Hello,

We are a young machine builder. Our customers are small shops that make steel furniture, racking and gym frames, and they still saw and drill their tube by hand. We want to offer them an automatic laser cutting machine for 6 m tube, with a loader that takes a whole bundle and a cart that collects the finished parts. We plan 60 machines a year. The first five go to pilot users as soon as they run, so we expect to change details after that.

It must take round tube of 20 to 220 mm, and square and rectangular tube up to 140 mm across. A tube weighs up to 150 kg and a bundle up to 2 t. We need at least 80 m/min of feed and 100 rpm of tube rotation. Steel is our users' largest cost, so no more than 400 mm of each tube may be left uncut. Holes should sit within 0.2 mm. Parts up to 1.5 m long should end up in the cart, which one person wheels away.

The bay is 12.5 m by 7 m with 3 m of headroom, and its floor allows 6.5 t without stock. It is dusty, and people work beside it, so stray laser light must be kept from them (EN ISO 11553-1).

The 3 kW laser source, chiller and fume extractor stand apart. The source's fibre ends in a QBH plug and may not be bent tighter than 200 mm radius. The extractor hose is 125 mm. There is 400 V three-phase at 63 A, and air at 0.6 MPa.

The machine should sell in the middle of the market. It will be built by a steel fabricator with a machine shop. Their saw takes bars up to 6 m, and there is no money for moulds or press tools.

Regards

## Design

## What the tube asks for

A 20 x 2 tube held only at its ends, 5.9 m apart, sags 5wL⁴/384EI = 140 mm, so it needs support along the bed. The heaviest tube weighs 150 kg; at 220 mm across its inertia is at most 150 x 0.11² = 1.8 kg m². The 400 mm limit on waste decides how close the pushing chuck must get to the beam.

## Moving the tube, and getting close to the beam

| Choice | Taken | Rejected, and why |
|---|---|---|
| What travels | The tube; the head moves only across and up | A head travelling 6 m takes fibre, gas and enclosure along the whole bed |
| Chucks | Two: the rear feeds, the front guides | A third chuck shortens the waste further, but adds a second chuck of about 220 kg with its drive; two already meet 400 mm |
| Grip above 140 mm | From inside the tube | A 220 tube leaves 5 mm a side in the front chuck's 230 bore. Outside fingers would stop behind it and leave at least 8,401 - 8,003 + 60 = 458 mm |
| Tube supports | Two servo lifts that sink 400 mm | Fixed rollers would block the carriage |

The rear fingers end their travel at x = 8,110, the tube's end lies 60 behind them and the beam is at 8,401.5. The waste is 352 mm.

With the supports 3,255 apart, the 20 mm tube sags at most 13 mm in that bay. Lowered, their upright rollers top out at about 817, under the carriage at 858.

## A bed that stays straight

Two 150 x 250 x 8 beams carry the rails. Each is joined from two lengths over a leg, because the saw takes 6 m. With carriage and tube at 355 kg, half on each beam, the sag between legs 1,085 apart is FL³/48EI = 0.004 mm. A thicker wall would only use up the floor's allowance. A cast bed would need a pattern almost 9 m long.

The bed is welded and stress-relieved. Only then are the rail seats milled, drilled and tapped in one setting. The front legs stand under spurs, 1,380 apart, under the portal.

## Gripping round and rectangular tube

In the rear chuck, a spool and a slide each work one pair of fingers, so rectangular tube is held on four sides. Each piston pulls 6.7 kN at the 0.6 MPa supplied. The fingers' levers are 44 and 110 mm, which gives 6,700 x 0.4 / 2 = 1,340 N a finger. At a friction of 0.3 the four hold 1,600 N, or 150 kg at 1 g.

The front chuck has four roller jaws, so the tube slides through while it turns. Slotted yokes keep opposite jaws centred. Both chucks turn at 24:1 (8 x 3 and 6 x 4) and are geared electronically.

## What each axis needs and gets

| Axis | Need | Drive, rated / peak |
|---|---|---|
| Feed | 355 kg to 80 m/min in 0.3 s: 1.6 kN | 3 kW, 6:1, pinion radius 32: 1.7 / 5.1 kN |
| Rear chuck | 1.8 kg m² of tube to 100 rpm in 0.2 s: 95 N m, plus the chuck itself | 1.5 kW: 105 / 320 N m |
| Front chuck | Its own wheel and jaws, about 6 kg m², to 100 rpm in 0.2 s: 310 N m, for moments only | 3 kW: 210 / 630 N m |
| Cross slide | About 55 kg at 1 g: 0.54 kN | 750 W: 0.41 / 1.24 kN |
| Head lift | About 15 kg, held and raised at 1 g: 0.3 kN | 400 W, 10 mm lead: 0.72 / 2.15 kN |
| Support | Lifts up to 91 kg of tube and about 45 kg of its own: 1.3 kN. Later holds up to 1.7 kN, on its brake | 750 W, 20:1: 1.6 / 4.8 kN |
| Cradle | 50 kg at 0.18 m: 88 N m, plus under 10 for its own weight. If an outer one lags, the middle one lifts nearly the whole tube: 265 + 10 = 275 N m | 400 W, 200:1: 200 / 400 N m |

With 1,500 N at the jaws, 647 mm ahead of the front spindle bearing and with 124 mm between bearings, the front one takes 1,500 x 771 / 124 = 9.3 kN. That is light duty for a 32016 taper roller bearing, whose dynamic rating is over 100 kN.

## From bundle to single tube

Three straps lie under the bundle. A winch shortens them and tips the tubes toward three gates; those that pass roll onto three chains and stop against leaning stops. Cradles lift the first tube over the stops, and arms carry it 850 mm to the cutting line. An end pusher squares it first.

Each arm reaches 1,560 mm past its first guide block. The 60 x 140 x 4 section sags about 1 mm under a third of the heaviest tube.

Finished parts are meant to roll down a 20 degree slope into the cart. The guide that brings them clear of the suction box isn't in the model yet.

## Pieces and processes

The one casting needs a simple pattern and core box; nothing else here needs a mould or press tool. At 60 a year, laser, saw and welding jigs also let details change after the pilot machines.

| Pieces | Material | Process, and what it asks |
|---|---|---|
| Beams, posts, arms | S235 hollow section | Sawn; mostly square cuts, holes in flat walls |
| Seats, most motor plates, chuck pedestal | S235 | Cut, welded where needed; fits machined afterwards |
| Panels, hood, cabin, cabinet | DC01, mostly 2 mm | Laser, brake; constant sections, relieved corners |
| Spindle housing | Cast iron | Sand-cast with a core, turned; a simple round pattern |
| Rear spindle | 42CrMo4 | Turned, hardened, ground |
| Neck, nose base and barrel | 6061-T6 | Turned from tube; keeps the overhang light |
| Drive pinions, gears | C45 | Hobbed, induction-hardened |
| Fingers | 16MnCr5 | Laser, drilled, case-hardened |
| Support and outfeed rollers | Acetal | Turned; does not mark the tube |

Guides, racks, servos, reducers, bearings, cylinders, cutting head, laser windows and switchgear are bought.

## Fibre, cables and air

The fibre crosses under the bed, rises on the operator's side and has its own lane in the cross chain. Three quarters of a turn lead it into the lift chain. All its bends are drawn at 200 mm or more. Both chains bend at 225 mm in their middle: the fibre can lie 13 further in, and a 200 mm chain would bend it at 187. One energy chain feeds the carriage. Air reaches the turning jaws through a rotary union behind and an air ring in front.

A stop cuts the laser, the valves' coils and the air at once, and the contactors after 0.5 s. Check valves keep the chucks shut.

## Building and servicing

1. Finish and level the bed; fit supports, deck, rails and panels.
2. Build up the carriage with the rear chuck.
3. Align the front chuck on ground shims with a test bar, then dowel it.
4. Fit portal, slides and head, then lower the cabin over them.
5. Add cabinet, console, unloader, cart and loader.

The pinion meshes of the feed and of both chucks can be set. Hatches open the hood and cabin. The scrap drawer pulls out once the cart is gone.

## Check against the brief

| Target | Verdict |
|---|---|
| 20 to 220 mm round | Chucks met: they open from 18 to 226. Loading both extremes: to be tested |
| Rectangular to 140 mm | Chucks met: 198 mm diagonal in a 230 bore. Such tube slides rather than rolls in loader and slope: to be tested |
| 150 kg tube | To be tested. If an outer cradle lags, the middle one carries nearly the whole tube, up to 150 x 9.81 x 0.18 = 265 N m, and under 10 for its own weight. The drive's peak of 400 covers these 275; at 100:1 it would end at 200 |
| 2 t bundle | To be tested. The winch pulls 550 / 0.038 = 14 kN on bare drums, against roughly 10 kN for half the bundle, before friction |
| 80 m/min, 100 rpm | Met: 100 and 125 |
| 400 mm left uncut | Met: 352 |
| 0.2 mm | To be worked out from the play in racks, gears and reducers and the tube's own bow, then tested |
| Parts to 1.5 m, one-person cart | Open. Tray is 1,936 long, but parts are cut free at 8,401, over the suction box, whose wall stands at 8,483. Those under about 160 mm drop in; longer ones can catch on the wall, 940 high, as the slope falls to 834. A guide must carry them clear, and the cart needs a load limit; then rolling in and pushing: to be tested |
| 12.5 x 7 x 3 m | To be checked with laser fence and cabin roof. The machine alone takes 11.0 x 6.4 with the console swung out, 11.7 long while the cart rolls out, 2.72 with the head raised; that leaves 0.6 across for fence and operator, and 0.28 above for the roof |
| 6.5 t | To be checked with laser fence and cabin roof. The machine alone is estimated at 5.5 t, which leaves them 1.0 t; 35 m of fence, 2 m high in 2 mm steel, would weigh 1.1 t, so it must be lighter |
| Stray laser light | Missed by the machine alone. Windows are OD 6+, but the cabin is open at the top, inlet and outlet, so before release the machine needs a cabin roof above the raised head's chain and its own laser fence, with the console outside and gates that stop laser and drives. The light that still gets out must be measured |
| Dust | To be tested. The guides have wipers, and the cabinet has filter fans |
| Fibre, hose | Fibre to be tested: the chains leave it at least 225 - 13 = 212 mm, but the loop between them has 200, without margin, and must be measured once the fibre is in. Hose met: 125 spigot |
| 63 A | Met for the machine itself: 25 kW draws 36 A at a power factor of 1, and under 63 A down to 0.58. Source, chiller and extractor are not counted: their currents must be added, and the buyer must say whether they share this supply |
| 6 m saw, no moulds | Met: longest beam about 4.8 m. The one casting needs a pattern, but no permanent mould |
| Mid-market price | Not costed: bought parts must be quoted and workshop hours estimated before release |

One limit goes into the control: the feed's peak could accelerate carriage and tube at 5,100 / 355 = 14 m/s², more than the fingers hold. With the heaviest tube the control keeps it below 5 m/s², also when a stop brakes it: under half of the 1,600 / 150 = 10.7 they hold, and above the 4.4 the feed needs.

The feed limit is set before the first heavy tube is run. The model doesn't have the cabin roof, the laser fence with its gates, nor the guide for finished parts. Still to be worked out are the roof's height over the chain and its seat on the crown, and the fence's course round loader and cart, its weight and the gates' circuit.

design.py (build123d, millimetres) builds the pieces and their assembly, and ends with product, the parts list, where each made piece names the folder of its shop programs. Part 1 of 8:

FILE: design.py
"""Automatic tube laser cutting machine for 6 m tube of 20 to 220 mm, with bundle loader and collecting cart.
x runs along the bed from the first pair of feet to the cabin, y toward the loader, z up."""
import math
from collections import namedtuple
from contextlib import contextmanager
from functools import cache

from build123d import *


FORE, AFT, FAR, NEAR, UP, DOWN = (Vector(v) for v in ((1, 0, 0), (-1, 0, 0), (0, 1, 0), (0, -1, 0), (0, 0, 1), (0, 0, -1)))
CUT = Mode.SUBTRACT


def pair(half, middle=0):
    return middle - half, middle + half


def grid(xs, ys, zs):
    """All points with these coordinates; each is a number or several."""
    xs, ys, zs = (v if isinstance(v, (tuple, list)) else [v] for v in (xs, ys, zs))
    return [(x, y, z) for x in xs for y in ys for z in zs]


def ring(circle, z):
    """The points of a bolt circle (diameter, count, first angle) at height z."""
    d, count, first = circle
    return [(d / 2 * math.cos(a), d / 2 * math.sin(a), z) for a in (math.radians(first + 360 * k / count) for k in range(count))]


def spaced(length, pitch, start=0):
    """A row at this pitch, centred on the length."""
    count = int((length - 20) // pitch) + 1
    return [start + (length - (count - 1) * pitch) / 2 + k * pitch for k in range(count)]


def less(values, base):
    """These coordinates, measured from a piece's own origin."""
    return [v - base for v in values]


# ---- Standards
PITCH = {3: 0.5, 4: 0.7, 5: 0.8, 6: 1, 8: 1.25, 10: 1.5, 12: 1.75, 14: 2, 16: 2, 20: 2.5}
TAP_DRILL = {3: 2.5, 4: 3.3, 5: 4.2, 6: 5, 8: 6.8, 10: 8.5, 12: 10.2, 14: 12, 16: 14, 20: 17.5}
CLEAR = {3: 3.4, 4: 4.5, 5: 5.5, 6: 6.6, 8: 9, 10: 11, 12: 13.5, 14: 16, 16: 17.5, 20: 22}
CAP, BUTTON, HEXAGON = "ISO4762", "ISO7380", "ISO4017"
HEADS = {CAP: {4: 7, 5: 8.5, 6: 10, 8: 13, 10: 16, 12: 18, 14: 21}, BUTTON: {4: 7.6, 5: 9.5, 6: 10.5, 8: 14, 10: 17.5}, HEXAGON: {8: 13}}
CLINCH_HOLE, CLINCH_BODY = 5.4, 7.9  # clinch nut M4
NUTS = {4: (7, 3.2), 6: (10, 5.2), 8: (13, 6.8), 20: (30, 18)}  # ISO 4032: across flats, height
KEYS = {20: (6, 2.8), 25: (8, 3.3), 70: (20, 4.9)}  # DIN 6885: shaft: width, depth in the hub
BALL_BEARING = (20, 47, 14)  # 6204
AXLE_D, STEEL_SEAT, PLASTIC_SEAT = 20.01, 46.98, 46.92  # its press fits
SPACER_D, SPACER_BORE, LONG_SPACER, ROLLER_BORE, AXLE_THREAD = 27, 20.2, 27, 38, (8, 20)
PLASTIC_FLOAT = 0.6  # at each bearing of an acetal roller, which grows when warm
PIN_OVER, PIN_SEAT = 0.01, {10: 9.98, 25: 24.98}  # m6 pins in P7 holes
NEEDLE_BEARING, NEEDLE_SEAT = (10, 14, 14), 13.98  # HK1014-2RS in an N6 seat
TAPER_BEARING, TAPER_RACE, TAPER_SEAT = (80, 125, 29), (102, 118), 124.97  # 32016 in an N7 seat
LIP_SEAL, SEAL_SQUEEZE = (95, 125, 12), (1.2, 0.3)  # on the diameters of lip and rim
O_RING, O_RING_SEAT = (8, 2), (12, 1.5)  # squeezed by a quarter
FITTING = (5, 4.5, 11, 18)  # thread and its length, body and its length
PILLOW_HEIGHT, PILLOW_BOLTS, PILLOW_BASE, PILLOW_SLOT = 49.2, pair(68.5), 18, (21, 17)  # UCP208, for M14
FLANGE_BOLTS, FLANGE_BASE = pair(51), 15  # UCF208, for M14
INSERT_RING, WASHERS = (56, 49), {6: (12, 6.4, 1.6), 14: (28, 15, 2.5)}  # UC208; ISO 7089
SHEET, LUG_T = 2, 2.5

Guide = namedtuple("Guide", "width height screw sink sink_depth pitch block_width block_length top gap across along thread depth")
HG35 = Guide(34, 29, 8, 14, 12, 80, 100, 112, 48, 7.5, 82, 62, 10, 16)
HG25 = Guide(23, 22, 6, 11, 9, 60, 70, 84, 36, 5.5, 57, 45, 8, 14)
HG20 = Guide(20, 17.5, 5, 9.5, 8.5, 60, 63, 78, 30, 4.6, 53, 40, 6, 11)
HG15 = Guide(15, 15, 4, 7.5, 5.3, 60, 47, 61, 24, 4.3, 38, 30, 5, 8)

Gearmotor = namedtuple("Gearmotor", "flange motor body reducer pilot bolts screw shaft reach")
LARGE_SERVO = Gearmotor(130, 187, 115, 120, 80, (100, 4, 45), 10, 25, 55)
REAR_SERVO = Gearmotor(100, 220, 80, 90, 60, (70, 4, 45), 6, 20, 40)
SMALL_SERVO = Gearmotor(80, 150, 80, 90, 60, (70, 4, 45), 6, 20, 40)
SHAFT_COLLAR, MOTOR_PLATE, END_WASHER = 5, 12, 3

Guided = namedtuple("Guided", "length width height plate rod screw stroke")
SMALL_GUIDED = Guided(150, 90, 44, 10, 16, 6, 110)
LARGE_GUIDED = Guided(270, 160, 78, 16, 25, 10, 200)
GUIDED_GAP = 2

Gear = namedtuple("Gear", "module teeth backlash", defaults=[0.02])  # each wheel's share; the meshes are set at assembly
FEED_PINION, SMALL_PINION = Gear(2, 32), Gear(2, 27)
REAR_PINION, REAR_GEAR = Gear(2.5, 25), Gear(2.5, 75)
FRONT_PINION, FRONT_GEAR = Gear(3, 34), Gear(3, 136)
PINION_FACE, FEED_PINION_FACE, MESH_SETTING = 24, 33, 1
RACK_MODULE, RACK_SIDE, RACK_SCREW_Y, RACK_SINK = 2, 24, -13.5, 7
RACK_PITCH = RACK_MODULE * math.pi


def pitch_radius(gear):
    return gear.module * gear.teeth / 2


# ---- The work
TUBE_D, TUBE_WALL, TUBE_LENGTH, TUBE_X, AXIS_Z = 100, 3, 6000, 1400, 1070
REMNANT_X, REMNANT = TUBE_X + TUBE_LENGTH + 5, 1690
SMALLEST_TUBE, LARGEST_TUBE, HEAVIEST_TUBE, GRIP_AT = 20, 220, 150, 500
JAW_OPENING = (SMALLEST_TUBE - 2, LARGEST_TUBE + 6)  # the jaws still press on the smallest tube, and let the largest in
BUNDLE_X, BUNDLE_ROW, BUNDLE_PITCH = 1445, 8, 102

# ---- Bed; hollow sections are (width, height, wall)
LEG_X, FRONT_LEG = (0, *(1035 + 1085 * k for k in range(7))), (8135, 690)
BEAM, BEAM_Y, BEAM_TOP = (150, 250, 8), 435, 800
BEAM_START, BEAM_JOINT, BEAM_END, BEAM_MITRE = -470, LEG_X[4], 8390, 30  # two lengths, as the saw takes 6 m
BEAM_IN, BEAM_OUT, BEAM_UNDER = BEAM_Y - BEAM[0] / 2, BEAM_Y + BEAM[0] / 2, BEAM_TOP - BEAM[1]
LEG_WIDTH, LEG_DEPTH, LEG_WALL, SOLE_Z, SOLE = 150, 130, 8, 125, 20
LEG_BOLTS_Y, LEG_BOLTS_Z = 35, (255, 305)
STRINGER, STRINGER_Y, STRINGER_Z, STRINGER_LENGTH = (100, 100, 6), 320, 390, 4200
BED_PAD, PAD_BOSS, PAD_T, STUD = 270, 150, 12, (20, 155)
DECK_X, DECK_PITCH, DECK_BAYS, DECK_HALF, DECK_Z, DECK_SCREW_Y = -77, 1085, 7, 340, 768, pair(300)
RIB_T, RIB_OFFSETS, SUPPORT_BAYS = 12, (184, 546, 907), (2, 5)
END_RIB_T, END_RIB_X, END_PANEL_SCREWS = 20, (-98, 7650), (pair(320), (590, 730))
BUFFER, BUFFER_Y, BUFFER_Z = (50, 60), 270, 868
SWITCH_Y, SWITCH_Z, SWITCH_REACH, SWITCH_LUG = 185, 838, (100, 330), (370, 30, 6)  # the carriage passes 5 over them
PANEL_X, PANEL_PITCH, PANELS, PANEL_Y, SKIRT_Z = -110, 1920, 4, 520, 330
PANEL_SCREW_Y, PANEL_SCREW_PITCH, STRIP_DROP = 484, 600, 41
SEAT_Y, SEAT_T, END_SEAT, END_STRIP_SCREWS = (344, 492), 10, 400, (60, 340)
SEAT_Z = BEAM_TOP + SEAT_T
RAIL_Y, RAIL_X, RAIL_LENGTH = 415, PANEL_X - END_SEAT, PANELS * PANEL_PITCH + 2 * END_SEAT
HORN = [(-545, 880), (-545, 905), (-600, 905), (-600, 680), (-400, 430), (-250, SKIRT_Z), (PANEL_X - 1, SKIRT_Z)]
HORN_HATCH, HORN_SCREWS = (-310, -120, 440, 700), ((-292, -138), (585, 682))
VALVE_PAN, VALVE_PAN_X, VALVE_PAN_Z = (375, 900, 110, 4), (2935, 6190), 230
FUME_WIDTH, FUME_Y, FUME_Z, FUME_T = 158, (-300, BEAM_IN), (80, 940), 3  # the suction box under the cut
FUME_X = 2 * STRINGER_LENGTH + (FUME_WIDTH - LEG_WIDTH) / 2
SPIGOT, SPIGOT_Z = (125, 2, 100), 175  # for the hose of the extractor, which stands apart
SCRAP_TRAY, TRAY_MOUTH, TRAY_LIP, BEAM_STOP = (144, 600, 100, 3), 103, 50, (124, 580, 12)
OUTRIGGER, OUTRIGGER_X, OUTRIGGER_Z, OUTRIGGER_BOLT = (80, 80, 8), (7750, 8250), 640, 35

# ---- Energy chains: width, height, bend radius, the bend's two straight ends, the lying run.
# Each bend rides with its slide over the lying run
Carrier = namedtuple("Carrier", "width height radius tail lead run")
FEED_CARRIER = Carrier(120, 45, 150, 80, 330, 3780)
CROSS_CARRIER = Carrier(80, 45, 225, 45, 200, 560)
LIFT_CARRIER = Carrier(80, 45, 225, 280, 215, 400)
ARM_CARRIER = Carrier(50, 25, 40, 60, 385, 1040)
CARRIER_GAP, CARRIER_END = 0.5, 25
FEED_BEND = (-75, 605, 772)
TROUGH_WIDTH, TROUGH_LENGTH, TROUGHS, TROUGH_X, TROUGH_WALL = 150, 2050, 3, -100, 90
TROUGH_Z = FEED_BEND[2] - FEED_CARRIER.radius - 1.5 * FEED_CARRIER.height - CARRIER_GAP - SHEET
DUCT_LENGTH, DUCT_TOP, DUCT_LIP = 1485, 822, 55

# ---- Carriage and rear chuck
FEED_TRAVEL = 7150
CARRIAGE_X, CARRIAGE_LENGTH, CARRIAGE_HALF, CARRIAGE_T, CARRIAGE_CORNER = 200, 320, 467, 25, 5
CARRIAGE_Z = SEAT_Z + HG35.top
CARRIAGE_TOP = CARRIAGE_Z + CARRIAGE_T
CARRIAGE_BLOCKS = grid(pair(95), pair(RAIL_Y), 0)
RACK_Y = -338
OIL_BLOCK, OIL_BLOCK_AT = (72, 30, 25), (0, 220)
OIL_WAYS = [*grid(pair(47), pair(RAIL_Y), 0), (-120, RACK_Y, 0)]  # to the blocks' end caps and the rack
FEED_MOTOR_Y = RACK_Y + pitch_radius(FEED_PINION)
FEED_PLATE_BOLTS, FEED_JACK_Y = (pair(85), pair(35)), FEED_MOTOR_Y + 80  # a jack screw sets the pinion into the rack
RACK_X, RACK_TEETH, RACK_SCREW_PITCH = CARRIAGE_X - 30 * RACK_PITCH, 1186, 120
RACK_HOLES = [x for x in spaced(PANELS * PANEL_PITCH, RACK_SCREW_PITCH, PANEL_X - RACK_X) if 0 < x < RACK_TEETH * RACK_PITCH]
SHOULDER_Y, SHOULDER = (RACK_SIDE - RACK_MODULE - RACK_Y, RAIL_Y - HG35.width / 2), 3  # the rack's back and the rail lie against it
HOOD_LENGTH, HOOD_SHOULDER, HOOD_HEIGHT, HOOD_TOP_HALF = 300, 192, 347, 304
HOOD = [(CARRIAGE_HALF, 0), (CARRIAGE_HALF, HOOD_SHOULDER), (HOOD_TOP_HALF, HOOD_HEIGHT), (-HOOD_TOP_HALF, HOOD_HEIGHT), (-CARRIAGE_HALF, HOOD_SHOULDER), (-CARRIAGE_HALF, 0)]
HOOD_LUG, HOOD_SCREW_Y, HOOD_SCREW_Z = 20, pair(210), 25
HOOD_HATCH, HOOD_HATCH_Y, HATCH_MARGIN = (270, 140), -30, 12
HOOD_PORT, PORT_D = (250, 1025), 50
TOW_X, TOW_WIDTH, TOW_BOLTS = -20, 160, pair(25)
CENTRE_HEIGHT = AXIS_Z - CARRIAGE_TOP
UPRIGHT_X, UPRIGHT_T, UPRIGHT_HALF, REAR_MOTOR_X, WEB_Y, WEB_BOLT_Z = 315, 25, 150, 110, 122, (25, 55, 85)
REAR_CENTRES = pitch_radius(REAR_PINION) + pitch_radius(REAR_GEAR)
HOUSING_X, HOUSING_D, HOUSING_FLANGE, HOUSING_BORE, HOUSING_BOLTS = 163, 150, (205, 18), 112, (180, 8, 22.5)
HOUSING_LENGTH = UPRIGHT_X + UPRIGHT_T - HOUSING_X
SPINDLE_X, SPINDLE_THREAD, SPINDLE_BORE = 112, (65, 2), 32
# Diameter, length. The rear cone slides, so that the lock nut sets the preload; only the front cone's seat is tight
SPINDLE = [(65, 17), (69.98, 47), (79.98, 120), (79, 3), (80.025, 29), (95, 24), (172, 18), (133.94, 3)]
SPINDLE_KEY, SPINDLE_KEY_Z, THREAD_RELIEF, NOSE_GROOVE = (20, 12, 40), 39, (61.5, 13, 17), (197, 95, 103)  # grooves: diameter, from, to
REAR_GEAR_X, REAR_GEAR_FACE, REAR_GEAR_HUB, REAR_GEAR_BORE = 128, 22, 25, 70
KEY_TOP = REAR_GEAR_BORE / 2 + KEYS[REAR_GEAR_BORE][1] - 0.4
UNION_SIDE, UNION_LENGTH, UNION_SCREW, UNION_FLANGE, UNION_BOLTS, UNION_PORTS = 40, 48, 30, (60, 8), (50, 4, 0), (18, 4, 45)
NECK_X, NECK, NECK_BOLTS = 370, (172, 134, 230), (154, 6, 0)
NOSE_X, NOSE_D, NOSE_BORE, NOSE_BASE, NOSE_BARREL, NOSE_BOLTS = NECK_X + NECK[2], 200, 172, 20, 170, (186, 8, 22.5)
DRAW_CYLINDER, DRAW_PORTS, DRAW_SLEEVE, DRAW_ROD, SLEEVE_THREAD = [(128, 100), (170, 10), (138, 110)], (60, 4, 45), (36, 100), (14, 260), (30, 1.5, 13)
JAW_HEAD_X, JAW_HEAD, JAW_SLOT_FLOOR, JAW_HEAD_GRIP, NOSE_SINK = NOSE_X + NOSE_BASE + NOSE_BARREL, 82, 25, 35, 8
FINGER_PIVOT_X, FINGER_PIVOT_R, FINGER_REACH, FINGER_LEVER, FINGER_TIP, FINGER_T, FINGER_SLOT = 850, 76, 110, 44, 10, 15, 15.4
INNER_PAD = (22, 105)  # tubes over 140 are gripped from inside, so that the fingers follow them into the front chuck
SPOOL, SPOOL_BASE, DRAW_SLIDE = [(83.9, 72), (42, 20.2), (83.9, 12)], 14, 82
SPOOL_X = FINGER_PIVOT_X - SPOOL[0][1] - SPOOL[1][1] / 2
DRAW_SLIDE_LENGTH = SPOOL[1][1] + 2 * SPOOL[2][1]


def draw_for(tube):
    """The travel of spool or slide at which its two fingers close on this width."""
    return round((tube / 2 + FINGER_TIP - FINGER_PIVOT_R) * FINGER_LEVER / FINGER_REACH, 2)


# ---- Front chuck
CHUCK_SEAT, CHUCK_SEAT_X, CHUCK_SEAT_Z, CHUCK_FOOT, CHUCK_BOLTS = (200, 25), 8060, 765, (190, 620, 20), ((*pair(75), *pair(40)), pair(275))
CHUCK_SHIM, CHUCK_DOWELS, REGISTER, REGISTER_PLAY = (CHUCK_FOOT[0], 70, 5), grid(0, CHUCK_BOLTS[1], 0), 3, 0.04  # each ring is centred in a recess of the next
PEDESTAL_X, PEDESTAL_T, PEDESTAL_HALF = 8040, 25, 212
PEDESTAL_Z = CHUCK_SEAT_Z + CHUCK_SEAT[1] + CHUCK_SHIM[2] + CHUCK_FOOT[2]
CHUCK_BORE, ROLLER_RING, RING_BOLTS, CHUCK_SCREWS = 230, (314, 380, 40), (356, 12, 15), (254, 12, 15)
AIR_RING, AIR_PORTS, AIR_PORT_Z = (280, 330, 35), [(65, 147), (85, 136)], 14  # close and open, on each side for one pair of jaws
FRONT_CENTRES, FRONT_GEAR_FACE, GEAR_HOLES = pitch_radius(FRONT_PINION) + pitch_radius(FRONT_GEAR), 25, (340, 6, 0)  # the holes hold it on the mill
PEDESTAL_TOP = FRONT_CENTRES + 70
GABLE = [(110, PEDESTAL_HALF), (PEDESTAL_TOP, 70), (PEDESTAL_TOP, -70), (110, -PEDESTAL_HALF)]
DRUM = [(290, 79), (279.94, 20)]
AIR_ANGLES, DRUM_PORT, HOSE_Y = (22, 32), 43, 112  # each jaw has a way to close and a way to open
GUARD_DEPTH, GUARD_DROP, GUARD_SCREWS = 45, 250, grid(-190, pair(170), 0) + grid(215, pair(100), 0)
FACE_X, FACE_D, FACE_T = 8210, 650, 20
CHUCK_COVER_Z, CHUCK_RIM_BORE, CHUCK_RIM_SCREWS = 95, FACE_D + 0.2, (FACE_D, 4, 45)
YOKE_T, YOKE_HUB, YOKE_SLANT, YOKE_SLOT, YOKE_ARM, YOKE_HOLES = 8, (280, 316), 45, (-51, 72), 62, (298, 4, 50)
JAW_T, JAW_RISER, JAW_ROLLER, JAW_AXLE, JAW_BRIDGE = 20, 25, (24, 11, 91), 120, 36
JAW_R = (TUBE_D + JAW_ROLLER[0]) / 2
JAW_BLOCK, JAW_PIN_Y, JAW_PIN_D, JAW_ROD_Y, JAW_STEM = 138, -46, 25, 63, (-67, 33)
JAW_RAIL_R, JAW_RAIL, JAW_RANGE = 119, 185, [(d - TUBE_D) / 2 for d in JAW_OPENING]
JAW_CYLINDER_R, JAW_CYLINDER, JAW_CYLINDER_SINK = 162, (145, 56, 65), 17
JAW_MIDDLE, JAW_SINK, JAW_PIN_LENGTH = HG20.top + JAW_T / 2, 5, 120
RISER_SCREWS, RISER_SINK = [(150, 36), (275, 24), (250, 72)], 12
JAW_CYLINDER_BOLTS = [(JAW_CYLINDER_R + 9, JAW_ROD_Y + 19), (JAW_CYLINDER_R + 136, JAW_ROD_Y - 19)]
HOSE_X = [HOSE_Y / math.tan(math.radians(a)) for a in AIR_ANGLES]


def air_ways(z, d=CHUCK_SCREWS[0]):
    return [p for angle in AIR_ANGLES for p in ring((d, 4, angle), z)]


# ---- Tube supports, about the upright rollers
SUPPORT_OFFSET, SUPPORT_RANGE = 432, (-400, 40)
SUPPORT_X = [DECK_X + k * DECK_PITCH + SUPPORT_OFFSET for k in SUPPORT_BAYS]
LIFT_X, LIFT_HALF, LIFT_Z, LIFT_TOP, LIFT_BLOCK_Z, LIFT_MOTOR = 58, 240, 720, 1030, 770, (-50, 800)
LIFT_RAIL_Y, LIFT_RAIL_Z, LIFT_RAIL, WALL_T = pair(140), 325, 528, 15
WALL_X = LIFT_X + MOTOR_PLATE + HG25.top
LIFT_RACK_Y, LIFT_RACK_Z, LIFT_RACK_TEETH = LIFT_MOTOR[0] + pitch_radius(SMALL_PINION), LIFT_MOTOR[1] + 8 * RACK_PITCH, 80
LIFT_RACK_HOLES = spaced(500, 125)
CHEEK_T, CHEEK_BACK, SHELF_T = 12, -150, 10
ROLLER_X, ROLLER_D, ROLLER_LENGTH = -105, 80, 444
ROLLER_Z = AXIS_Z - (TUBE_D + ROLLER_D) / 2
CENTRING_Y, UPRIGHT_ROLLER_Y, UPRIGHT_ROLLER, BRACKET_T, BRACKET_Z = 175, 135, (30, 16.2, 200), 6, 1004
UPRIGHT_AXLE, UPRIGHT_THREADS = (16, 200.8), ((10, 23), (6, 16))
BRACKET_Y = CENTRING_Y - GUIDED_GAP - SMALL_GUIDED.plate
LINK_PINION, LINK_HUB, LINK_SEAT, LINK_TEETH = Gear(2, 26, 0.15), (40, 2.5), (50, 20, 12), (25, 28)  # teeth to the pinion, and in all
LINK_RACK_X, LINK_Z = BRACKET_Y - LINK_TEETH[0] * RACK_PITCH, BRACKET_Z - LINK_SEAT[2] - RACK_SIDE - LINK_HUB[1]
LINK_SCREWS, LINK_SEAT_X = pair(18), 2 * BRACKET_T + LINK_SEAT[0] / 2
LIFT_STOP, LIFT_STOP_Y, LIFT_STOP_Z, OVERRUN = (25, 30, 20), 55, 760, 3
WALL_STOP_Z = [LIFT_STOP_Z + end + side * (LIFT_STOP[2] + OVERRUN) for end, side in zip(SUPPORT_RANGE, (-1, 1))]

# ---- Portal and head slides
COLUMN, COLUMN_X, PORTAL_FOOT, PORTAL_BOLTS = (150, 150, 8), 8105, (240, 150, 20), (pair(100), pair(50))
BRIDGE, BRIDGE_X, BRIDGE_Z, BRIDGE_HALF, BRIDGE_PAD = (200, 200, 8), 8090, 1520, 520, 10
BRIDGE_FACE, BRIDGE_TOP = BRIDGE_X + BRIDGE[0] / 2, BRIDGE_Z + BRIDGE[1] / 2
CROSS_TRAVEL, CROSS_RAIL, CROSS_RAIL_Z, SLIDE_GUIDE_Y = 500, 840, pair(62, BRIDGE_Z), pair(70)
CROSS_RACK_X, CROSS_RACK_TEETH = 8160, 104
CROSS_RACK = CROSS_RACK_TEETH * RACK_PITCH
CROSS_RACK_HOLES = spaced(CROSS_RACK, 190)
CROSS_MOTOR = (CROSS_RACK_X - pitch_radius(SMALL_PINION), 0, 1670)
SLIDE_X, SLIDE_T, SLIDE_HALF, SLIDE_Z = BRIDGE_FACE + BRIDGE_PAD + HG25.top, 20, 110, (1412, 2020)
SLIDE_FACE, SLIDE_SINK, CROSS_BUFFER_Y = SLIDE_X + SLIDE_T, 8.4, CROSS_TRAVEL / 2 + SLIDE_HALF + SHEET + OVERRUN + BUFFER[1]
SLIDE_BOLTS, COVER_SCREW_Z, TOP_BOLTS, STOP_BOLTS = (pair(88), (1695, 1745)), (1458, 1950, 2000), (-90, -50, 50, 90), pair(25)
HEAD_RAIL_Z, HEAD_RAIL, HEAD_BLOCK_Z, HEAD_RANGE = 1416, 600, (1700, 1810), (-240, 160)
SPACER_T, HEAD_PLATE_T, HEAD_PLATE_Z, HEAD_PLATE_HALF = 25, 15, (1390, 1850), 105
HEAD_PLATE_X = SLIDE_FACE + HG20.top + SPACER_T
SCREW_HEIGHT, SCREW_Z, SCREW_LEAD, NUT_Z, NUT_HOUSING = 28, 1420, 10, 1680, 50
SCREW_X = SLIDE_FACE + SCREW_HEIGHT
NUT_BOLTS, NUT_HOUSING_BOLTS = (pair(16.6), pair(16.6)), (pair(24), (NUT_Z + 24, NUT_Z + 41))
FIXED_END_Z, FIXED_END_BOLTS, COUPLING_Z, LIFT_MOTOR_BOLTS = 1900, (pair(27), (6, 21)), 1967, (70, 4, 45)
NOZZLE_Z, BEAM_OFFSET, HEAD_BOLTS = 1300, 75.5, (pair(50), (111, 189))
HEAD_ELBOWS, HEAD_HEIGHT = (80, 150, 240), 364
FIBRE_PLUG, FIBRE_WAY, HEAD_TOW_WIDTH = [(30, 100), (16, 50)], 50, 110  # the fibre rises from its plug in two bends of R200
BELLOWS_Y, BELLOWS, BELLOWS_FOLDS = SLIDE_GUIDE_Y[1] + HG25.block_length / 2, (32, 8, 160), 24  # depth, fold, height
HEAD_X = HEAD_PLATE_X + HEAD_PLATE_T + BEAM_OFFSET
COVER = [(8350, 2030), (8350, 2180), (8150, 2180), (8150, 1930)]
LIFT_BEND, CROSS_BEND, MAST_T, MAST_TOP = (8265, 0, 2310), (7910, 165, 1843), 8, 2200
MAST_X = LIFT_BEND[0] - LIFT_CARRIER.radius - 1.5 * LIFT_CARRIER.height - CARRIER_GAP - MAST_T
LIFT_RUN_START, CROSS_RUN_START = 120, -235
CROSS_SHELF_Z = CROSS_BEND[2] - CROSS_CARRIER.radius - 1.5 * CROSS_CARRIER.height - CARRIER_GAP
HEAD_TOW_BOLTS, OIL_PUMP_Z = (pair(15), 1815), 1120

# ---- Cabin, cabinet and console
CABIN_X, CABIN_Y, EAVES_Z, CROWN_HEIGHT, CROWN_SEAMS = (7540, 8970), (-925, 765), 2000, 445, (-545, 490)
FRAME, DOOR_POST, POST_BUSH = (40, 40, 3), (40, 40, 4), 16
CORNER = FRAME[0]
FRAME_X, FRAME_Y = ((a + SHEET + CORNER / 2, b - SHEET - CORNER / 2) for a, b in (CABIN_X, CABIN_Y))
CABIN_MIDDLE = (sum(CABIN_X) / 2, sum(CABIN_Y) / 2)
SIDE_RAIL, END_RAIL = FRAME_X[1] - FRAME_X[0] - CORNER, FRAME_Y[1] - FRAME_Y[0] - CORNER
SIDE_RAIL_SCREWS, END_RAIL_SCREWS, CROWN_SCREW_IN = (-600, -200, 200, 600), (-690, -250, 250, 690), SHEET + CORNER / 2
STIFFENER, STIFFENER_Z = (25, 25, 2), (150, 330)
INLET_HALF, INLET_TOP, OUTLET_Y = 526, 1348, 420
REAR_WINDOW, DOOR_WINDOW, PANE_T, PANE_LAP = (-370, 335, 1385, 1930), (8310, 8860, 1095, 1765), 6, 24
DOORWAY_X, SILL_Z, APRON_X = 8270, 930, 8380
DOOR_X, DOOR_TOP, DOOR_LIP, DOOR_RAIL_Z, DOOR_BLOCK_X, DOOR_TRAVEL = (8230, 8970), 2060, 20, 2028, (8300, 8890), 590
DOOR_STOP_X = (DOOR_BLOCK_X[0] - DOOR_TRAVEL - HG15.block_length / 2, DOOR_BLOCK_X[1] + HG15.block_length / 2)
DOOR_RAIL_X, DOOR_RAIL, DOOR_SWITCH_Z = 7685, 1230, 1850
DOOR_RAIL_HOLES = spaced(DOOR_RAIL, HG15.pitch)
DOOR_SWITCH_OUT, DOOR_KEY, DOOR_KEY_X, DOOR_KEY_SCREWS = 5, (25, 50, 18), FRAME_X[1] - CORNER / 2 - 12.5, pair(18)  # 8 between switch and key
DOOR_PULL, DOOR_PULL_AT, DOOR_PULL_SCREWS = (26, 140, 18), (DOOR_X[1] - 55, 1400), pair(80)
KEEPER, KEEPER_FOOT, KEEPER_X, KEEPER_GAP = (60, 25, 4), 40, 8265, 1.5
REAR_HATCH, REAR_HATCH_AT, SIDE_HATCH, SIDE_HATCH_AT = (200, 270), (-680, 535), (410, 260), (8000, 750)
CABINET_LENGTH, CABINET_DEPTH, CABINET_LIP, CABINET_FRAME = 1200, 333, 50, (30, 5)
CABINET_BOLT_Z, CABINET_SEAM_Z = (480, 1160, 1900), 1240
LEAF, LEAF_OUT, LEAF_Z = (576, EAVES_Z - SKIRT_Z - 2 * SHEET, 15), 18, (SKIRT_Z + EAVES_Z) / 2  # the cabinet's doors, each about its middle
LEAF_X, GASKET, GASKET_IN = pair(LEAF[0] / 2 + 2, CABINET_LENGTH / 2), (16, 18), 8
HINGE_X, HINGE_Y, HINGE_OUT, HINGE_SCREWS, HINGE_SINK, HINGE_RANGE = -LEAF[0] / 2 - 1, pair(600), 6, ((-11, 33), pair(20)), 9, (0, 180)
LOCKS, LOCK_D, LOCK_SCREWS, LOCK_REACH, LOCK_CAM = grid(LEAF[0] / 2 - 46, pair(450), 0), 16, pair(19), LEAF_OUT + CABINET_FRAME[1], (36, 18, 4)
FAN, FAN_CUTOUT, FAN_Y, FAN_Z, FAN_SCREWS = 214, 178, 978, (1122, 1878), pair(98)
BACK_PLATE_T, EARTH_AT, GLAND, GLAND_X, MAINS_D = 4, (8000, 540), (32, 1.5), 420, 22
FLOOR_EARTH, DOOR_EARTH, BED_EARTH, HEAD_EARTH_Z, STAND_EARTH = (-100, 0, 0), (-190, 0, 0), (0, 335, 0), 1760, (80, -45, 0)
GEAR_Y = CABIN_Y[1] + SHEET + END_WASHER + BACK_PLATE_T
CABLE_PORT, CABLE_PORT_R, CABIN_EARTH = (7790, 8055, 365, 450), 20, (7808, 600)
FLOOR_PORT, FLOOR_PORT_X, DUCT_PORT_AT = (84, 66, 15), (-400, -290), (FEED_BEND[1], TROUGH_Z + SHEET + FEED_CARRIER.height / 2)
# The cables leave the cabinet through rubber membranes, in bundles of (place, columns, rows)
LANE, FLOOR_BUNDLES = 10, [(x, 3, 3) for x in pair(20)]
PORT_BUNDLES = {"earth": (18, 1, 2), "feed": (45, 4, 2), "riser": (78, 2, 3), "head": (120, 5, 2), "stringer": (190, 6, 2), "console": (235, 2, 1)}
AIR_SET, GAS_VALVE, DUMP_VALVE, SERVICE_X, SERVICE_Z = (110, 200, 80), (90, 110, 70), (120, 150, 90), 8840, (640, 1000, 1300)  # outside the far wall
STOP_BOX, OUTLET_STOP_AT, POST_STOP_Z, PUSHER_STOP_Z = (70, 100, 60), (-700, 1480), 1200, 700  # at the cart, each rack post and the end pusher
# Switchgear: width, height, depth, and where each stands on the back plate
LARGE_DRIVE, LARGE_DRIVE_AT = (100, 250, 200), [(7820 + 115 * k, 1700) for k in range(3)]
SMALL_DRIVE, SMALL_DRIVE_AT = (55, 170, 170), [(7790 + 70 * k, 1330) for k in (0, 1, 2, 3, 4, 6, 7)]
INVERTER, INVERTER_AT = (90, 190, 150), [(8380 + 130 * k, 1700) for k in range(2)]
BREAKER, BREAKER_AT = (105, 160, 90), [(8600, 700)]
HANDLE_D, HANDLE_AT, HANDLE_HUB, HANDLE_SCREWS = 60, (BREAKER_AT[0][0], BREAKER_AT[0][1] + 30), 24, pair(22)
HANDLE_SPOT = Vector(CABIN_X[0] + LEAF_X[1] - HANDLE_AT[0], LEAF_Z - HANDLE_AT[1])
CONTACTOR, CONTACTOR_AT = (55, 120, 120), [(8470, 700), (8390, 700)]
SUPPLY, SUPPLY_AT = (85, 125, 130), [(8280, 700)]
SAFETY_RELAY, SAFETY_RELAY_AT = (45, 100, 115), [(8200, 700)]
TERMINALS, TERMINALS_AT, TERMINAL_WAYS = (280, 60, 50), [(7950, 700)], 19
CONTROLLER, CONTROLLER_AT = (300, 130, 90), [(7940, 990)]
VALVES, OIL_PUMP, SENSOR, DEVICE_EAR = (90, 260, 70), (100, 170, 110), (30, 40, 25), 6.5
BOARD, BOARD_AT, BOARD_HOLES, STANDOFF, STANDOFF_D = (120, 80, 1.6), (8480, 990), (pair(55), pair(35)), 12, 7.1
BOARD_PLUGS = [(-38, -30), (15, -30), *((16 * k - 40, 28) for k in range(6))]
SWIVEL, SWIVEL_D, SWIVEL_PIN, SWIVEL_BASE, SWIVEL_SLEEVE, SWIVEL_RANGE, SWIVEL_STOP_R = (OUTRIGGER_X[0], -1060, 540), 80, (40, 90), 60, 120, (-25, 10), 30
CONSOLE_TUBE, CONSOLE_BOLT_Z, CONSOLE_POST = (80, 80, 4), (385, 425, 575), (7850, -1370)
CONSOLE_PORT = (7850, 495)
CONSOLE_ARM = math.dist(SWIVEL[:2], CONSOLE_POST)
CONSOLE_ARM_Z = SWIVEL[2] + SWIVEL_BASE + SWIVEL_SLEEVE
DESK, DESK_Y, DESK_Z, DESK_BASE_T = (620, 320, 40), -1445, 1113, 8
FASCIA_Y, FASCIA_TILT, FASCIA_T, CONSOLE_NECK, MONITOR, MONITOR_R = -1280, 18, 3, (420, 180), (580, 385, 75), 30
SCREEN, SCREEN_SCREWS = (430, 270), (pair(222), pair(142))
BUTTONS, STOP_BUTTON = grid([-130 + 65 * k for k in range(5)], (90, 150), 0), (-258, 225, 0)

# ---- Unloader and cart
UNLOADER_X, UNLOADER_LEG_X, UNLOADER_Y, UNLOADER_TUBE, UNLOADER_Z = (8500, 10390), (8990, 10090), 230, (60, 60, 3), 600
APRON_Y, LIP_Z, LIP_WIDTH, SLOPE_ANGLE, SLOPE_BACK = -335, 834, 60, 20, 265
LIP_Y, RIDGE_Y, SLOPE_T, UNLOADER_LENGTH = APRON_Y + LIP_WIDTH, SLOPE_BACK - 25, 3, UNLOADER_X[1] - UNLOADER_X[0]
RIDGE_Z = LIP_Z + (RIDGE_Y - LIP_Y) * math.tan(math.radians(SLOPE_ANGLE))
SLOPE = [(SLOPE_BACK, UNLOADER_Z), (SLOPE_BACK, RIDGE_Z), (RIDGE_Y, RIDGE_Z), (LIP_Y, LIP_Z), (APRON_Y, LIP_Z), (APRON_Y, UNLOADER_Z)]
SLOPE_HOLE_D, SLOPE_HOLES, APRON_HOLES = 14, (10000, (-185, 105)), ((9150, 9740), 800)
OUTFEED_X, OUTFEED_ROLLERS, OUTFEED_BAR_Z, OUTFEED_BAR_T, OUTFEED_OUT = 9452, pair(302), 760, 15, 160
OUTFEED_WAIST, OUTFEED_D, OUTFEED_LENGTH, OUTFEED_HALF = 90, 120, 248, 130
OUTFEED_Z = AXIS_Z - (TUBE_D + OUTFEED_WAIST) / 2
OUTFEED_CYLINDER_Z = OUTFEED_BAR_Z - OUTFEED_OUT - GUIDED_GAP - LARGE_GUIDED.plate
CART_AT, CART, CART_TUBE, CART_LOW, CART_TRAY_DEPTH, CART_WAY = (9398, -628), (1996, 544), (30, 30, 2), 115, 160, 700
CART_Z = CART_LOW, CART_LOW + CART[1] - CART_TUBE[0]  # legs and ties are the same bar
CART_LEG_X, CART_RAIL_Y = [(k / 3 - 0.5) * (CART[0] - CART_TUBE[0]) for k in range(4)], (CART[1] - CART_TUBE[0]) / 2
CASTOR_X, CASTOR_Y, CASTOR_HEIGHT, CASTOR_WHEEL, CASTOR_BOLTS = (-925, 0, 925), 205, 94, 70, pair(25)

# ---- Loader, about the middle of a station
STATION_X, RACK_FRAME_X = [2220 + 2175 * k for k in range(3)], (2530, 4730, 6320)
STAND, STAND_Y, STAND_TOP, STAND_PLATE, STAND_PLATE_Z, STAND_STUDS = (120, 120, 5), (1060, 3240), 875, (330, 130, 15), 95, pair(118)
LOADER_PAD, LOADER_PAD_OFFSET = (230, 170, 10), 60
LOW_BEAM_Z, TIE, TIE_Z, TIE_PLATE_T, TIE_PAD_T, TIE_BOLTS = 440, (80, 80, 4), 310, 12, 15, (pair(30), pair(60))
TOP_BEAM, TOP_BEAM_Y, TOP_BEAM_Z = (120, 200, 4), (1120, 3150), 975
TOP_BEAM_TOP = TOP_BEAM_Z + TOP_BEAM[1] / 2
BRACE, BRACE_Y, STRUT, STRUT_Y, BRACE_LEAN = (30, 100, 3), 1600, (20, 20, 2), 1830, 40
STATION_CHEEK, HEAD_CHEEK, CHEEK_Z = 8, 15, 810
CHEEK_OUT, HEAD_OUT = STAND[0] / 2 + STATION_CHEEK, STAND[0] / 2 + HEAD_CHEEK
TAKE_UP, JACK_LUG, JACK_LUG_Y, JACK_SCREW = (-16, 4), (20, 20, 40), 28, 50  # the idler's travel, and the screws that push it
Sprocket = namedtuple("Sprocket", "pitch teeth roller width plate")
CONVEYOR, DRIVE = Sprocket(50.8, 12, 28.6, 14, 23), Sprocket(15.875, 24, 10.16, 9, 14.7)  # chains C2082 and 10B
SEAT_RADIUS, SEAT_ANGLE = 0.505, 62  # ISO 606: of the roller's diameter; half the seating angle
SPROCKET_HUB, SHAFT_D, CROSS_PIN, DRIVE_X, IDLER_HUB = (70, 32), 40, 12, -135, STAND[0] - 2 * LONG_SPACER
HEAD_SHAFT, HEAD_SHAFT_X, CONVEYOR_RUN = (3250, 992), (-177, 132), 44 * CONVEYOR.pitch
IDLER = (HEAD_SHAFT[0] - CONVEYOR_RUN, HEAD_SHAFT[1])
PILLOW_PAD = (70, 200, 30)
LINE_SHAFT = (3012, LOW_BEAM_Z + STAND[1] / 2 + PILLOW_PAD[2] + PILLOW_HEIGHT)
LINE_SHAFT_X = (STATION_X[0] + HEAD_SHAFT_X[0], STATION_X[2] + 40)
DRIVE_RUN = math.dist(HEAD_SHAFT, LINE_SHAFT)
GUIDE_STRIP, GUIDE_STRIP_X, GUIDE_NOSE = (12, 20, 1980), 32, 42  # its nose follows the chain round the idler, down to this height over the axle
WORM_WIDTH, WORM_BOLTS, WORM_PLATE, WORM_PIN = 140, (165, 4, 0), 10, 154
ARM, ARM_Y, ARM_Z, ARM_STROKE, ARM_BLOCK_Y = (60, 140, 4), (720, 2145), 925, 850, (1560, 2020)
ARM_RAIL_Y, ARM_RAIL = 1500, 1420
ARM_IN = -CHEEK_OUT - HG25.top
ARM_LUG_Y, ARM_LUG_T, CYLINDER_PAD = 1163, 15, (90, 40, 12)
ARM_CYLINDER, CAP_BOLTS, ROD_OUT, ROD_THREAD = (75, ARM_STROKE + 121), pair(28.25), 37, (16, 1.5)  # ISO 15552, bore 63
FOOT_HEIGHT, FOOT_T, FOOT_REACH, FOOT_BOLTS = 50, 5, 32, pair(25)  # its foot mounting MS1
ARM_CYLINDER_Y, ARM_CYLINDER_Z = ARM_LUG_Y + ARM_LUG_T + ARM_STROKE + ROD_OUT, STAND_TOP - CYLINDER_PAD[2] - FOOT_HEIGHT
FOOT_Y = pair(ARM_CYLINDER[1] / 2 + FOOT_REACH, ARM_CYLINDER_Y + ARM_CYLINDER[1] / 2)
ARM_BEND, ARM_TRAY, ARM_TRAY_Y, TRAY_POST_Y = (-78, 1790, 796.5), (70, 1100, 22), 1760, 2720
TRAY_BOLTS = (12, 42)
ARM_TRAY_Z = ARM_BEND[2] - ARM_CARRIER.radius - 1.5 * ARM_CARRIER.height - CARRIER_GAP - SHEET
CRADLE_PIVOT, CRADLE_TILT, CRADLE_RANGE, CRADLE_X, CRADLE_HUB = (134, 1000), 45, (-45, 20), -200, (50, 62)
TILT_BOX, TILT_BOLTS = (60, 110), pair(32)
RAMP_Z = (CRADLE_PIVOT[0] + AXIS_Z - CRADLE_PIVOT[1]) * math.sin(math.radians(CRADLE_TILT)) - TUBE_D / 2
RAMP_Y = (AXIS_Z - CRADLE_PIVOT[1] - CRADLE_PIVOT[0]) * math.sin(math.radians(CRADLE_TILT)) - TUBE_D / 2
RAMP, RAMP_SCREWS, FORK, FORK_SCREWS = (130, 310, 12), (pair(50), (110, 280)), (230, 160, 10), pair(35)
FORK_HEEL = (120, 40, 15)  # it bears on the toes of both cheeks: width, reach under the ramp's plate, height of a toe
RAMP_GROOVES, RAMP_GROOVE = pair(22), (8, 3)
GATE_Y, GATE_Z, GATE_BAR, GATE_FINGER, GATE_FINGER_Y, GATE_FINGER_Z = 2945, 961, (-185, 40, 12), (30, 25, 508), 113, 720
GATE_OUT = 110
GATE_GUIDE_T, GATE_GUIDE_Z, GATE_PLAY, PHOTOCELL, GATE_PHOTOCELL = 20, (815, 947), 0.6, (25, 45), (-122, 45)
# The chains bring the row of tubes to a stop. The arms halt with the ramps' tips under the first tube only, and the cradles lift it over;
# the stop's face leans as the tips rise: its foot from and to, height, lean
TUBE_STOP = (-70, 35, 75, 32)
RACK_TUBE, RACK_ARM_Y, RACK_ARM_Z, POST_Y, POST_TOP, RACK_CAP_T = (80, 80, 6), 2930, 1082, 4065, 1515, 8
POST_FOOT = STAND_PLATE_Z + STAND_PLATE[2]
RACK_TOP = RACK_ARM_Z + RACK_TUBE[1] / 2
STRAP, STRAP_ROLLER_Z, POST_HEAD, WINCH_DRUM, WINCH_Z = (50, 3), 1565, 100, (76, -35, 46), 950
WINCH_Y, WINCH_RANGE = POST_Y + RACK_TUBE[1] / 2 + PILLOW_HEIGHT, (0, 490)  # room for three layers of strap; it winds in all 368 of slack, and the last tube rolls off
STRAP_EYE, KEYHOLE, KEYHOLE_R = (RACK_ARM_Y - RACK_CAP_T - 18, RACK_TOP - BALL_BEARING[0] / 2), (12, 6), 28
WINCH_X, WINCH_BEARING_X, WINCH_PIN_X = (RACK_FRAME_X[0] - 50, RACK_FRAME_X[2] + 120), (RACK_TUBE[0] + PILLOW_PAD[0]) / 2, 34
MOTOR_PAD_Z = 494  # a pad sets the chains' gearmotor clear of the gate
CHAIN_MOTOR_X, WINCH_MOTOR_X = STATION_X[1] + STAND[0] / 2 + PILLOW_PAD[0] + WORM_PLATE, RACK_FRAME_X[1] - RACK_TUBE[0] / 2 - WORM_PLATE
PUSHER_POST, PUSHER_POST_TOP, PUSHER_ARM, PUSHER_ARM_Z, PUSHER_AT, PUSHER_PLATE = (1050, 1090), 1050, 265, 989, (1255, 900, 1044), (190, 275, 12)
PROP_LENGTH, PUSHER_FEET, PUSHER_FOOT = RACK_TOP - RACK_TUBE[1] - TIE_Z - TIE[1] / 2, pair(280), POST_FOOT + RACK_TUBE[1]
PUSHER_STROKE = 125  # set at the cylinder's end stop: a tube that is 100 too long still ends short of the cabinet

# ---- Materials and finishes
S235, DC01, C45, CRMO, CASE, BEARING_STEEL = "mild steel S235", "steel DC01", "steel C45", "alloy steel 42CrMo4", "case-hardening steel 16MnCr5", "bearing steel 100Cr6"
GALVANISED, FREE, IRON, ALUMINIUM, POM, ACRYLIC = "galvanised steel DX51D", "free-cutting steel 11SMnPb30", "cast iron", "aluminium 6061-T6", "acetal (POM)", "acrylic"
WEAR_STEEL = "wear steel 450 HB"
DARK, BLACK, GREY, CREAM, ORANGE = "#3c3c3e paint", "#1c1c1e paint", "#626264 paint", "#f6f6e2 paint", "#f08410 paint"
BLUE, PALE, WHITE, YELLOW = "#3238dc paint", "#c4c8e6 paint", "#ecece8 paint", "#dcd414 paint"
ZINC, STEEL, BLACKENED, ANODISED = "zinc steel", "steel", "blackened steel", "aluminium"


# ======== The list of pieces

PIECES = {}


def listed(make, name, entry):
    make = cache(make)
    make.piece, PIECES[name] = name, entry
    return make


def title(make):
    return make.__name__.removeprefix("make_").replace("_", " ").capitalize()


def made(material, finish, **more):
    return lambda make: listed(make, title(make), {"folder": make.__name__.removeprefix("make_"), "material": material, "finish": finish, **more})


def bought(what, finish, grams, **more):
    return lambda make: listed(make, title(make), {"bought": what, "finish": finish, "grams": grams, **more})


def threads(points, way, d, depth, male=False, pitch=None):
    return [{"male": male, "d": d, "pitch": pitch or PITCH[d], "from": list(p), "to": list(Vector(p) + way * depth)} for p in points]


# ======== Features

def aim(point, z, x=None):
    """The place at this point whose z axis, and x axis, point these ways."""
    return Plane(origin=point, x_dir=x, z_dir=z).location


def span(u0, u1, v0, v1, r=0, mode=Mode.ADD):
    with Locations(((u0 + u1) / 2, (v0 + v1) / 2)):
        if r:
            RectangleRounded(u1 - u0, v1 - v0, r, mode=mode)
        else:
            Rectangle(u1 - u0, v1 - v0, mode=mode)


def disc(d, at=(0, 0), mode=Mode.ADD):
    with Locations(at):
        Circle(d / 2, mode=mode)


def outline(*points, mode=Mode.ADD):
    add(Face(Wire.make_polygon(points)), mode=mode)


def block(x0, x1, y0, y1, z0, z1, mode=Mode.ADD):
    with Locations(((x0 + x1) / 2, (y0 + y1) / 2, (z0 + z1) / 2)):
        Box(x1 - x0, y1 - y0, z1 - z0, mode=mode)


def slab(length, width, t):
    """A plate that lies on z = 0, about its middle."""
    block(*pair(length / 2), *pair(width / 2), 0, t)


def boss(points, way, d, length, mode=Mode.ADD):
    with Locations(*(aim(p, way) for p in points)):
        Cylinder(d / 2, length, align=(Align.CENTER, Align.CENTER, Align.MIN), mode=mode)


def drill(points, way, d, depth):
    boss(points, way, d, depth, CUT)


def tap(points, way, d, depth):
    """Blind threads, drilled three pitches deeper."""
    drill(points, way, d, depth)
    drill(points, way, TAP_DRILL[d], depth + 3 * PITCH[d])


def counterbore(points, way, screw, depth, sink):
    drill(points, way, CLEAR[screw], depth)
    drill(points, way, HEADS[CAP][screw] + 1, sink)


def register(d, z, way):
    """The recess that centres a ring of this diameter."""
    drill([(0, 0, z)], way, d + REGISTER_PLAY, REGISTER)


def hollow_section(section):
    width, height, wall = section
    with BuildSketch() as sketch:
        RectangleRounded(width, height, 2 * wall)
        RectangleRounded(width - 2 * wall, height - 2 * wall, wall, mode=CUT)
    return sketch.sketch


def tube(section, length, way=UP):
    """A hollow section from the origin: upright, its width lies along x; lying, its height is upright."""
    plane = Plane.XY if way == UP else Plane.YZ if way == FORE else Plane.XZ
    extrude(plane * hollow_section(section), length, dir=way)


def folded(points, t, r=None):
    """The section of a bent sheet: one face runs through the points, the metal lies to their left, r is the inner radius."""
    points = [Vector(p) for p in points]
    left = [UP.cross(b - a).normalized() for a, b in zip(points, points[1:])]
    other = [p + (m + n) * (t / (1 + m.dot(n))) for p, m, n in zip(points, left[:1] + left, left + left[-1:])]
    face = Face(Wire.make_polygon(points + other[::-1]))
    for p, q, m, n in zip(points[1:], other[1:], left, left[1:]):
        for corner, radius in zip((q, p) if m.cross(n).Z > 0 else (p, q), (r or t, (r or t) + t)):
            face = face.fillet_2d(radius, [face.vertices().sort_by_distance(corner)[0]])
    return face


def channel(width, height, t, r=None):
    return folded([(-width / 2, height), (-width / 2, 0), (width / 2, 0), (width / 2, height)], t, r)


def pan(length, width, height, t=SHEET):
    """A tray with four flanges and relieved corners."""
    relief = 2 * t + 0.5
    extrude(Plane.YZ * channel(width, height, t), length / 2 - relief, both=True)
    extrude(Plane.XZ * channel(length, height, t), width / 2 - relief, both=True)

def turned(steps, bores=(), start=0, edge=0.5):
    """Revolves (diameter, length) steps about z, outside and inside, with all outer corners chamfered."""
    def corners(rows):
        z, points = start, []
        for d, length in rows:
            points += [Vector(d / 2, z), Vector(d / 2, z + length)]
            z += length
        return points

    length = sum(step[1] for step in steps)
    loop = corners(steps) + corners(bores if isinstance(bores, list) else [(bores or 0, length)])[::-1]
    points = []
    for a, b, c in zip(loop[-1:] + loop, loop, loop[1:] + loop[:1]):
        size = min(edge, 0.4 * (b - a).length, 0.4 * (c - b).length)
        points += [b + (a - b).normalized() * size, b + (c - b).normalized() * size] if size and b.X and (b - a).cross(c - b).Z > 0 else [b]
    revolve(Plane.XZ * Face(Wire.make_polygon(points)), Axis.Z)


def ring_groove(d, z0, z1, depth=3):
    revolve(Plane.XZ * Face(Wire.make_polygon([(d / 2, z0), (d / 2 + depth, z0), (d / 2 + depth, z1), (d / 2, z1)])), Axis.Z, mode=CUT)


def polar(r, angle):
    return Vector(r * math.cos(angle), r * math.sin(angle))


def gear_outline(gear):
    """Involute teeth of 20 degrees, one of them on +x."""
    r = pitch_radius(gear)
    base, root, tip = r * math.cos(math.radians(20)), r - 1.25 * gear.module, r + gear.module

    def half(radius):
        involute = [math.tan(a) - a for a in (math.radians(20), math.acos(min(base / radius, 1)))]
        return (math.pi * gear.module / 2 - gear.backlash) / (2 * r) + involute[0] - involute[1]

    edges, step, foot = [], 2 * math.pi / gear.teeth, max(base, root)
    for k in range(gear.teeth):
        for side in (-1, 1):
            edges.append(Edge.make_three_point_arc(*(polar(q, k * step + side * half(q)) for q in (foot, (foot + tip) / 2, tip))))
            if foot > root:
                edges.append(Edge.make_line(*(polar(q, k * step + side * half(foot)) for q in (root, foot))))
        edges.append(Edge.make_line(polar(tip, k * step - half(tip)), polar(tip, k * step + half(tip))))
        edges.append(Edge.make_line(polar(root, k * step + half(foot)), polar(root, (k + 1) * step - half(foot))))
    return Wire(edges)


def tip_diameter(gear):
    return gear.module * (gear.teeth + 2)


def cut_teeth(wire, start, width):
    """Takes away what lies outside a toothed outline."""
    waste = Face(Wire.make_circle(wire.bounding_box().size.X), [wire])
    extrude(Pos(0, 0, start) * waste, width, dir=UP, mode=CUT)


def keyway(shaft, z0, z1):
    width, depth = KEYS[shaft]
    block(0, shaft / 2 + depth, *pair(width / 2), z0, z1, CUT)


def sprocket_radius(chain):
    return chain.pitch / 2 / math.sin(math.pi / chain.teeth)


def sprocket_outline(chain):
    """Roller seats, one of them on +x, with straight flanks up to the tips."""
    r, seat, step = sprocket_radius(chain), SEAT_RADIUS * chain.roller, 2 * math.pi / chain.teeth
    opening, edges, tips = math.radians(SEAT_ANGLE), [], []
    for k in range(chain.teeth):
        centre = polar(r, k * step)
        ends = [centre + polar(seat, k * step + math.pi - side * opening) for side in (-1, 1)]
        tips.append([end + polar(0.62 * chain.roller, k * step + side * (math.pi / 2 - opening)) for end, side in zip(ends, (-1, 1))])
        edges += [Edge.make_three_point_arc(ends[0], polar(r - seat, k * step), ends[1]), *map(Edge.make_line, ends, tips[-1])]
    return Wire(edges + [Edge.make_line(a[1], b[0]) for a, b in zip(tips, tips[1:] + tips[:1])])


def hatch_screws(size, at=(0, 0)):
    return [pair(s / 2 - HATCH_MARGIN, middle) for s, middle in zip(size, at)]


def hatch_opening(size, at):
    return [v for s, middle in zip(size, at) for v in pair(s / 2 - 2 * HATCH_MARGIN, middle)]


def hatch(size):
    with BuildPart() as cover:
        with BuildSketch():
            RectangleRounded(*size, 5)
        extrude(amount=SHEET)
        drill(grid(*hatch_screws(size), 0), UP, CLEAR[4], SHEET)
    return cover.part


def plain_plate(length, width, t):
    with BuildPart() as plate:
        slab(length, width, t)
    return plate.part


def plain_tube(section, length, way=UP):
    with BuildPart() as piece:
        tube(section, length, way)
    return piece.part


def tube_cap(section, t, hole=0):
    with BuildPart() as cap:
        with BuildSketch():
            RectangleRounded(section[0], section[1], 2 * section[2])
            if hole:
                disc(hole, mode=CUT)
        extrude(amount=t)
    return cap.part


def plain_ring(outside, bore, length, edge=0.3):
    with BuildPart() as piece:
        turned([(outside, length)], bore, edge=edge)
    return piece.part


def hexagon(flats, bore, height):
    with BuildPart(mode=Mode.PRIVATE) as piece:
        with BuildSketch():
            RegularPolygon(flats / 2, 6, major_radius=False)
            if bore:
                disc(bore, mode=CUT)
        extrude(amount=height)
    return piece.part


# ======== Standard parts and families of bought units

@cache
def screw(kind, d, length):
    def make_screw():
        head, height = HEADS[kind][d] / 2, {CAP: 1, BUTTON: 0.55}[kind] * d
        crown = [(head, height)] if kind == CAP else [(head, 0.3 * height), (0.5 * head, height)]
        with BuildPart() as part:
            with BuildSketch(Plane.XZ):
                outline((0, -length), (d / 2, -length), (d / 2, 0), (head, 0), *crown, (0, height))
            revolve(axis=Axis.Z)
            with BuildSketch(Plane.XY.offset(height)):
                RegularPolygon((0.46 if kind == CAP else 0.36) * d, 6)
            extrude(amount=-0.55 * height, mode=CUT)
        return part.part

    def make_bolt():
        with BuildPart() as part:
            add(hexagon(HEADS[kind][d], 0, round(0.66 * d, 1)))
            boss([(0, 0, 0)], DOWN, d, length)
        return part.part
    name, size = {CAP: "Cap", BUTTON: "Button", HEXAGON: "Hexagon"}[kind], f"M{d}x{length}"
    return listed(make_bolt if kind == HEXAGON else make_screw, f"{name} screw {size}", {"bought": f"{kind} {size}"})


@bought("CLINCH M4", ZINC, 0.7)
def make_clinch_nut():
    with BuildPart() as part:
        turned([(CLINCH_HOLE, 0.9), (CLINCH_BODY, 2)], 4, -0.9, 0)
    return part.part


@bought("ISO4026 M8x8", BLACKENED, 2.8)
def make_set_screw():
    with BuildPart() as part:
        turned([(8, 8)], start=-8, edge=0.6)
        with BuildSketch():
            RegularPolygon(2, 6, major_radius=False)
        extrude(amount=-3.1, mode=CUT)
    return part.part


@cache
def washer(d):
    return listed(lambda: plain_ring(*WASHERS[d], 0), f"Washer M{d}", {"bought": f"ISO7089 M{d}"})


@cache
def nut(d):
    return listed(lambda: hexagon(NUTS[d][0], d, NUTS[d][1]), f"Nut M{d}", {"bought": f"ISO4032 M{d}"})


@bought(f"ROD M{STUD[0]}x{STUD[1]}", ZINC, 320)
def make_levelling_stud():
    with BuildPart() as part:
        boss([(0, 0, 0)], DOWN, *STUD)
    return part.part


@cache
def dowel(d, length):
    entry = {"bought": f"hardened dowel pin DIN 6325, {d} m6 x {length}", "finish": STEEL, "material": BEARING_STEEL, "grams": round(0.0062 * d * d * length)}
    return listed(lambda: plain_ring(d + PIN_OVER, 0, length, 0.1 * d), f"Dowel {d}x{length}", entry)


@bought("heavy spring pin ISO 8752, 12 x 70", BLACKENED, 39, material="spring steel")
def make_cross_pin():
    with BuildPart() as pin:
        turned([(CROSS_PIN + 0.04, SPROCKET_HUB[0])], 7, -SPROCKET_HUB[0] / 2, 1)
    return pin.part


@bought("ORING 8x2", "black rubber", 0.1, material="rubber NBR")
def make_o_ring():
    with BuildPart() as seal:
        Torus(sum(O_RING) / 2, O_RING[1] / 2)
    return seal.part


@bought("push-in fitting M5 with gasket and hexagon socket, for 6 mm hose", "chrome", 6, threads=threads([(0, 0, 0)], DOWN, *FITTING[:2], True))
def make_air_fitting():
    with BuildPart() as fitting:
        turned([FITTING[:2], FITTING[2:]], [(2.5, FITTING[1] + 4), (6.2, FITTING[3] - 4)], -FITTING[1], 0.3)
    return fitting.part


def grommet(width, height, r, t):
    """Lines an opening in a wall that lies on z = 0."""
    def shape(grow, mode=Mode.ADD):
        if width == 2 * r:
            disc(width + 2 * grow, mode=mode)
        else:
            RectangleRounded(width + 2 * grow, height + 2 * grow, r + grow, mode=mode)

    with BuildPart() as lining:
        for z, lap, thick in ((-1.5, 2, 1.5), (0, 0, t), (t, 2, 1.5)):
            with BuildSketch(Plane.XY.offset(z)):
                shape(lap)
                shape(-2.5, CUT)
            extrude(amount=thick)
    return lining.part


def rail_section(guide, play=0.0):
    half, high = guide.width / 2 + play, guide.height
    side = [(half, 0), (half, 0.45 * high), (half - 0.14 * high, 0.58 * high), (half - 0.14 * high, 0.68 * high), (half, 0.81 * high), (half, high + play)]
    return Plane.YZ * Face(Wire.make_polygon(side + [(-y, z) for y, z in reversed(side)]))


def guide_rail(guide, length):
    with BuildPart() as rail:
        extrude(rail_section(guide), length, dir=FORE)
        spots = grid(spaced(length, guide.pitch), 0, guide.height)
        drill(spots, DOWN, CLEAR[guide.screw], guide.height)
        drill(spots, DOWN, guide.sink, guide.sink_depth)
    return rail.part


def block_taps(guide):
    return grid(pair(guide.along / 2), pair(guide.across / 2), guide.top), DOWN, guide.thread, guide.depth


def guide_block(guide):
    with BuildPart() as runner:
        block(*pair(0.36 * guide.block_length), *pair(guide.block_width / 2), guide.gap, guide.top)
        block(*pair(guide.block_length / 2), *pair((guide.block_width + guide.width) / 4), guide.gap, guide.top - 1)  # end caps with wipers
        extrude(rail_section(guide, 0.02), guide.block_length, both=True, mode=CUT)
        drill(*block_taps(guide))
    return runner.part


def around(centres, pitch):
    """The two bolt lines of each block."""
    return [v for centre in centres for v in pair(pitch / 2, centre)]
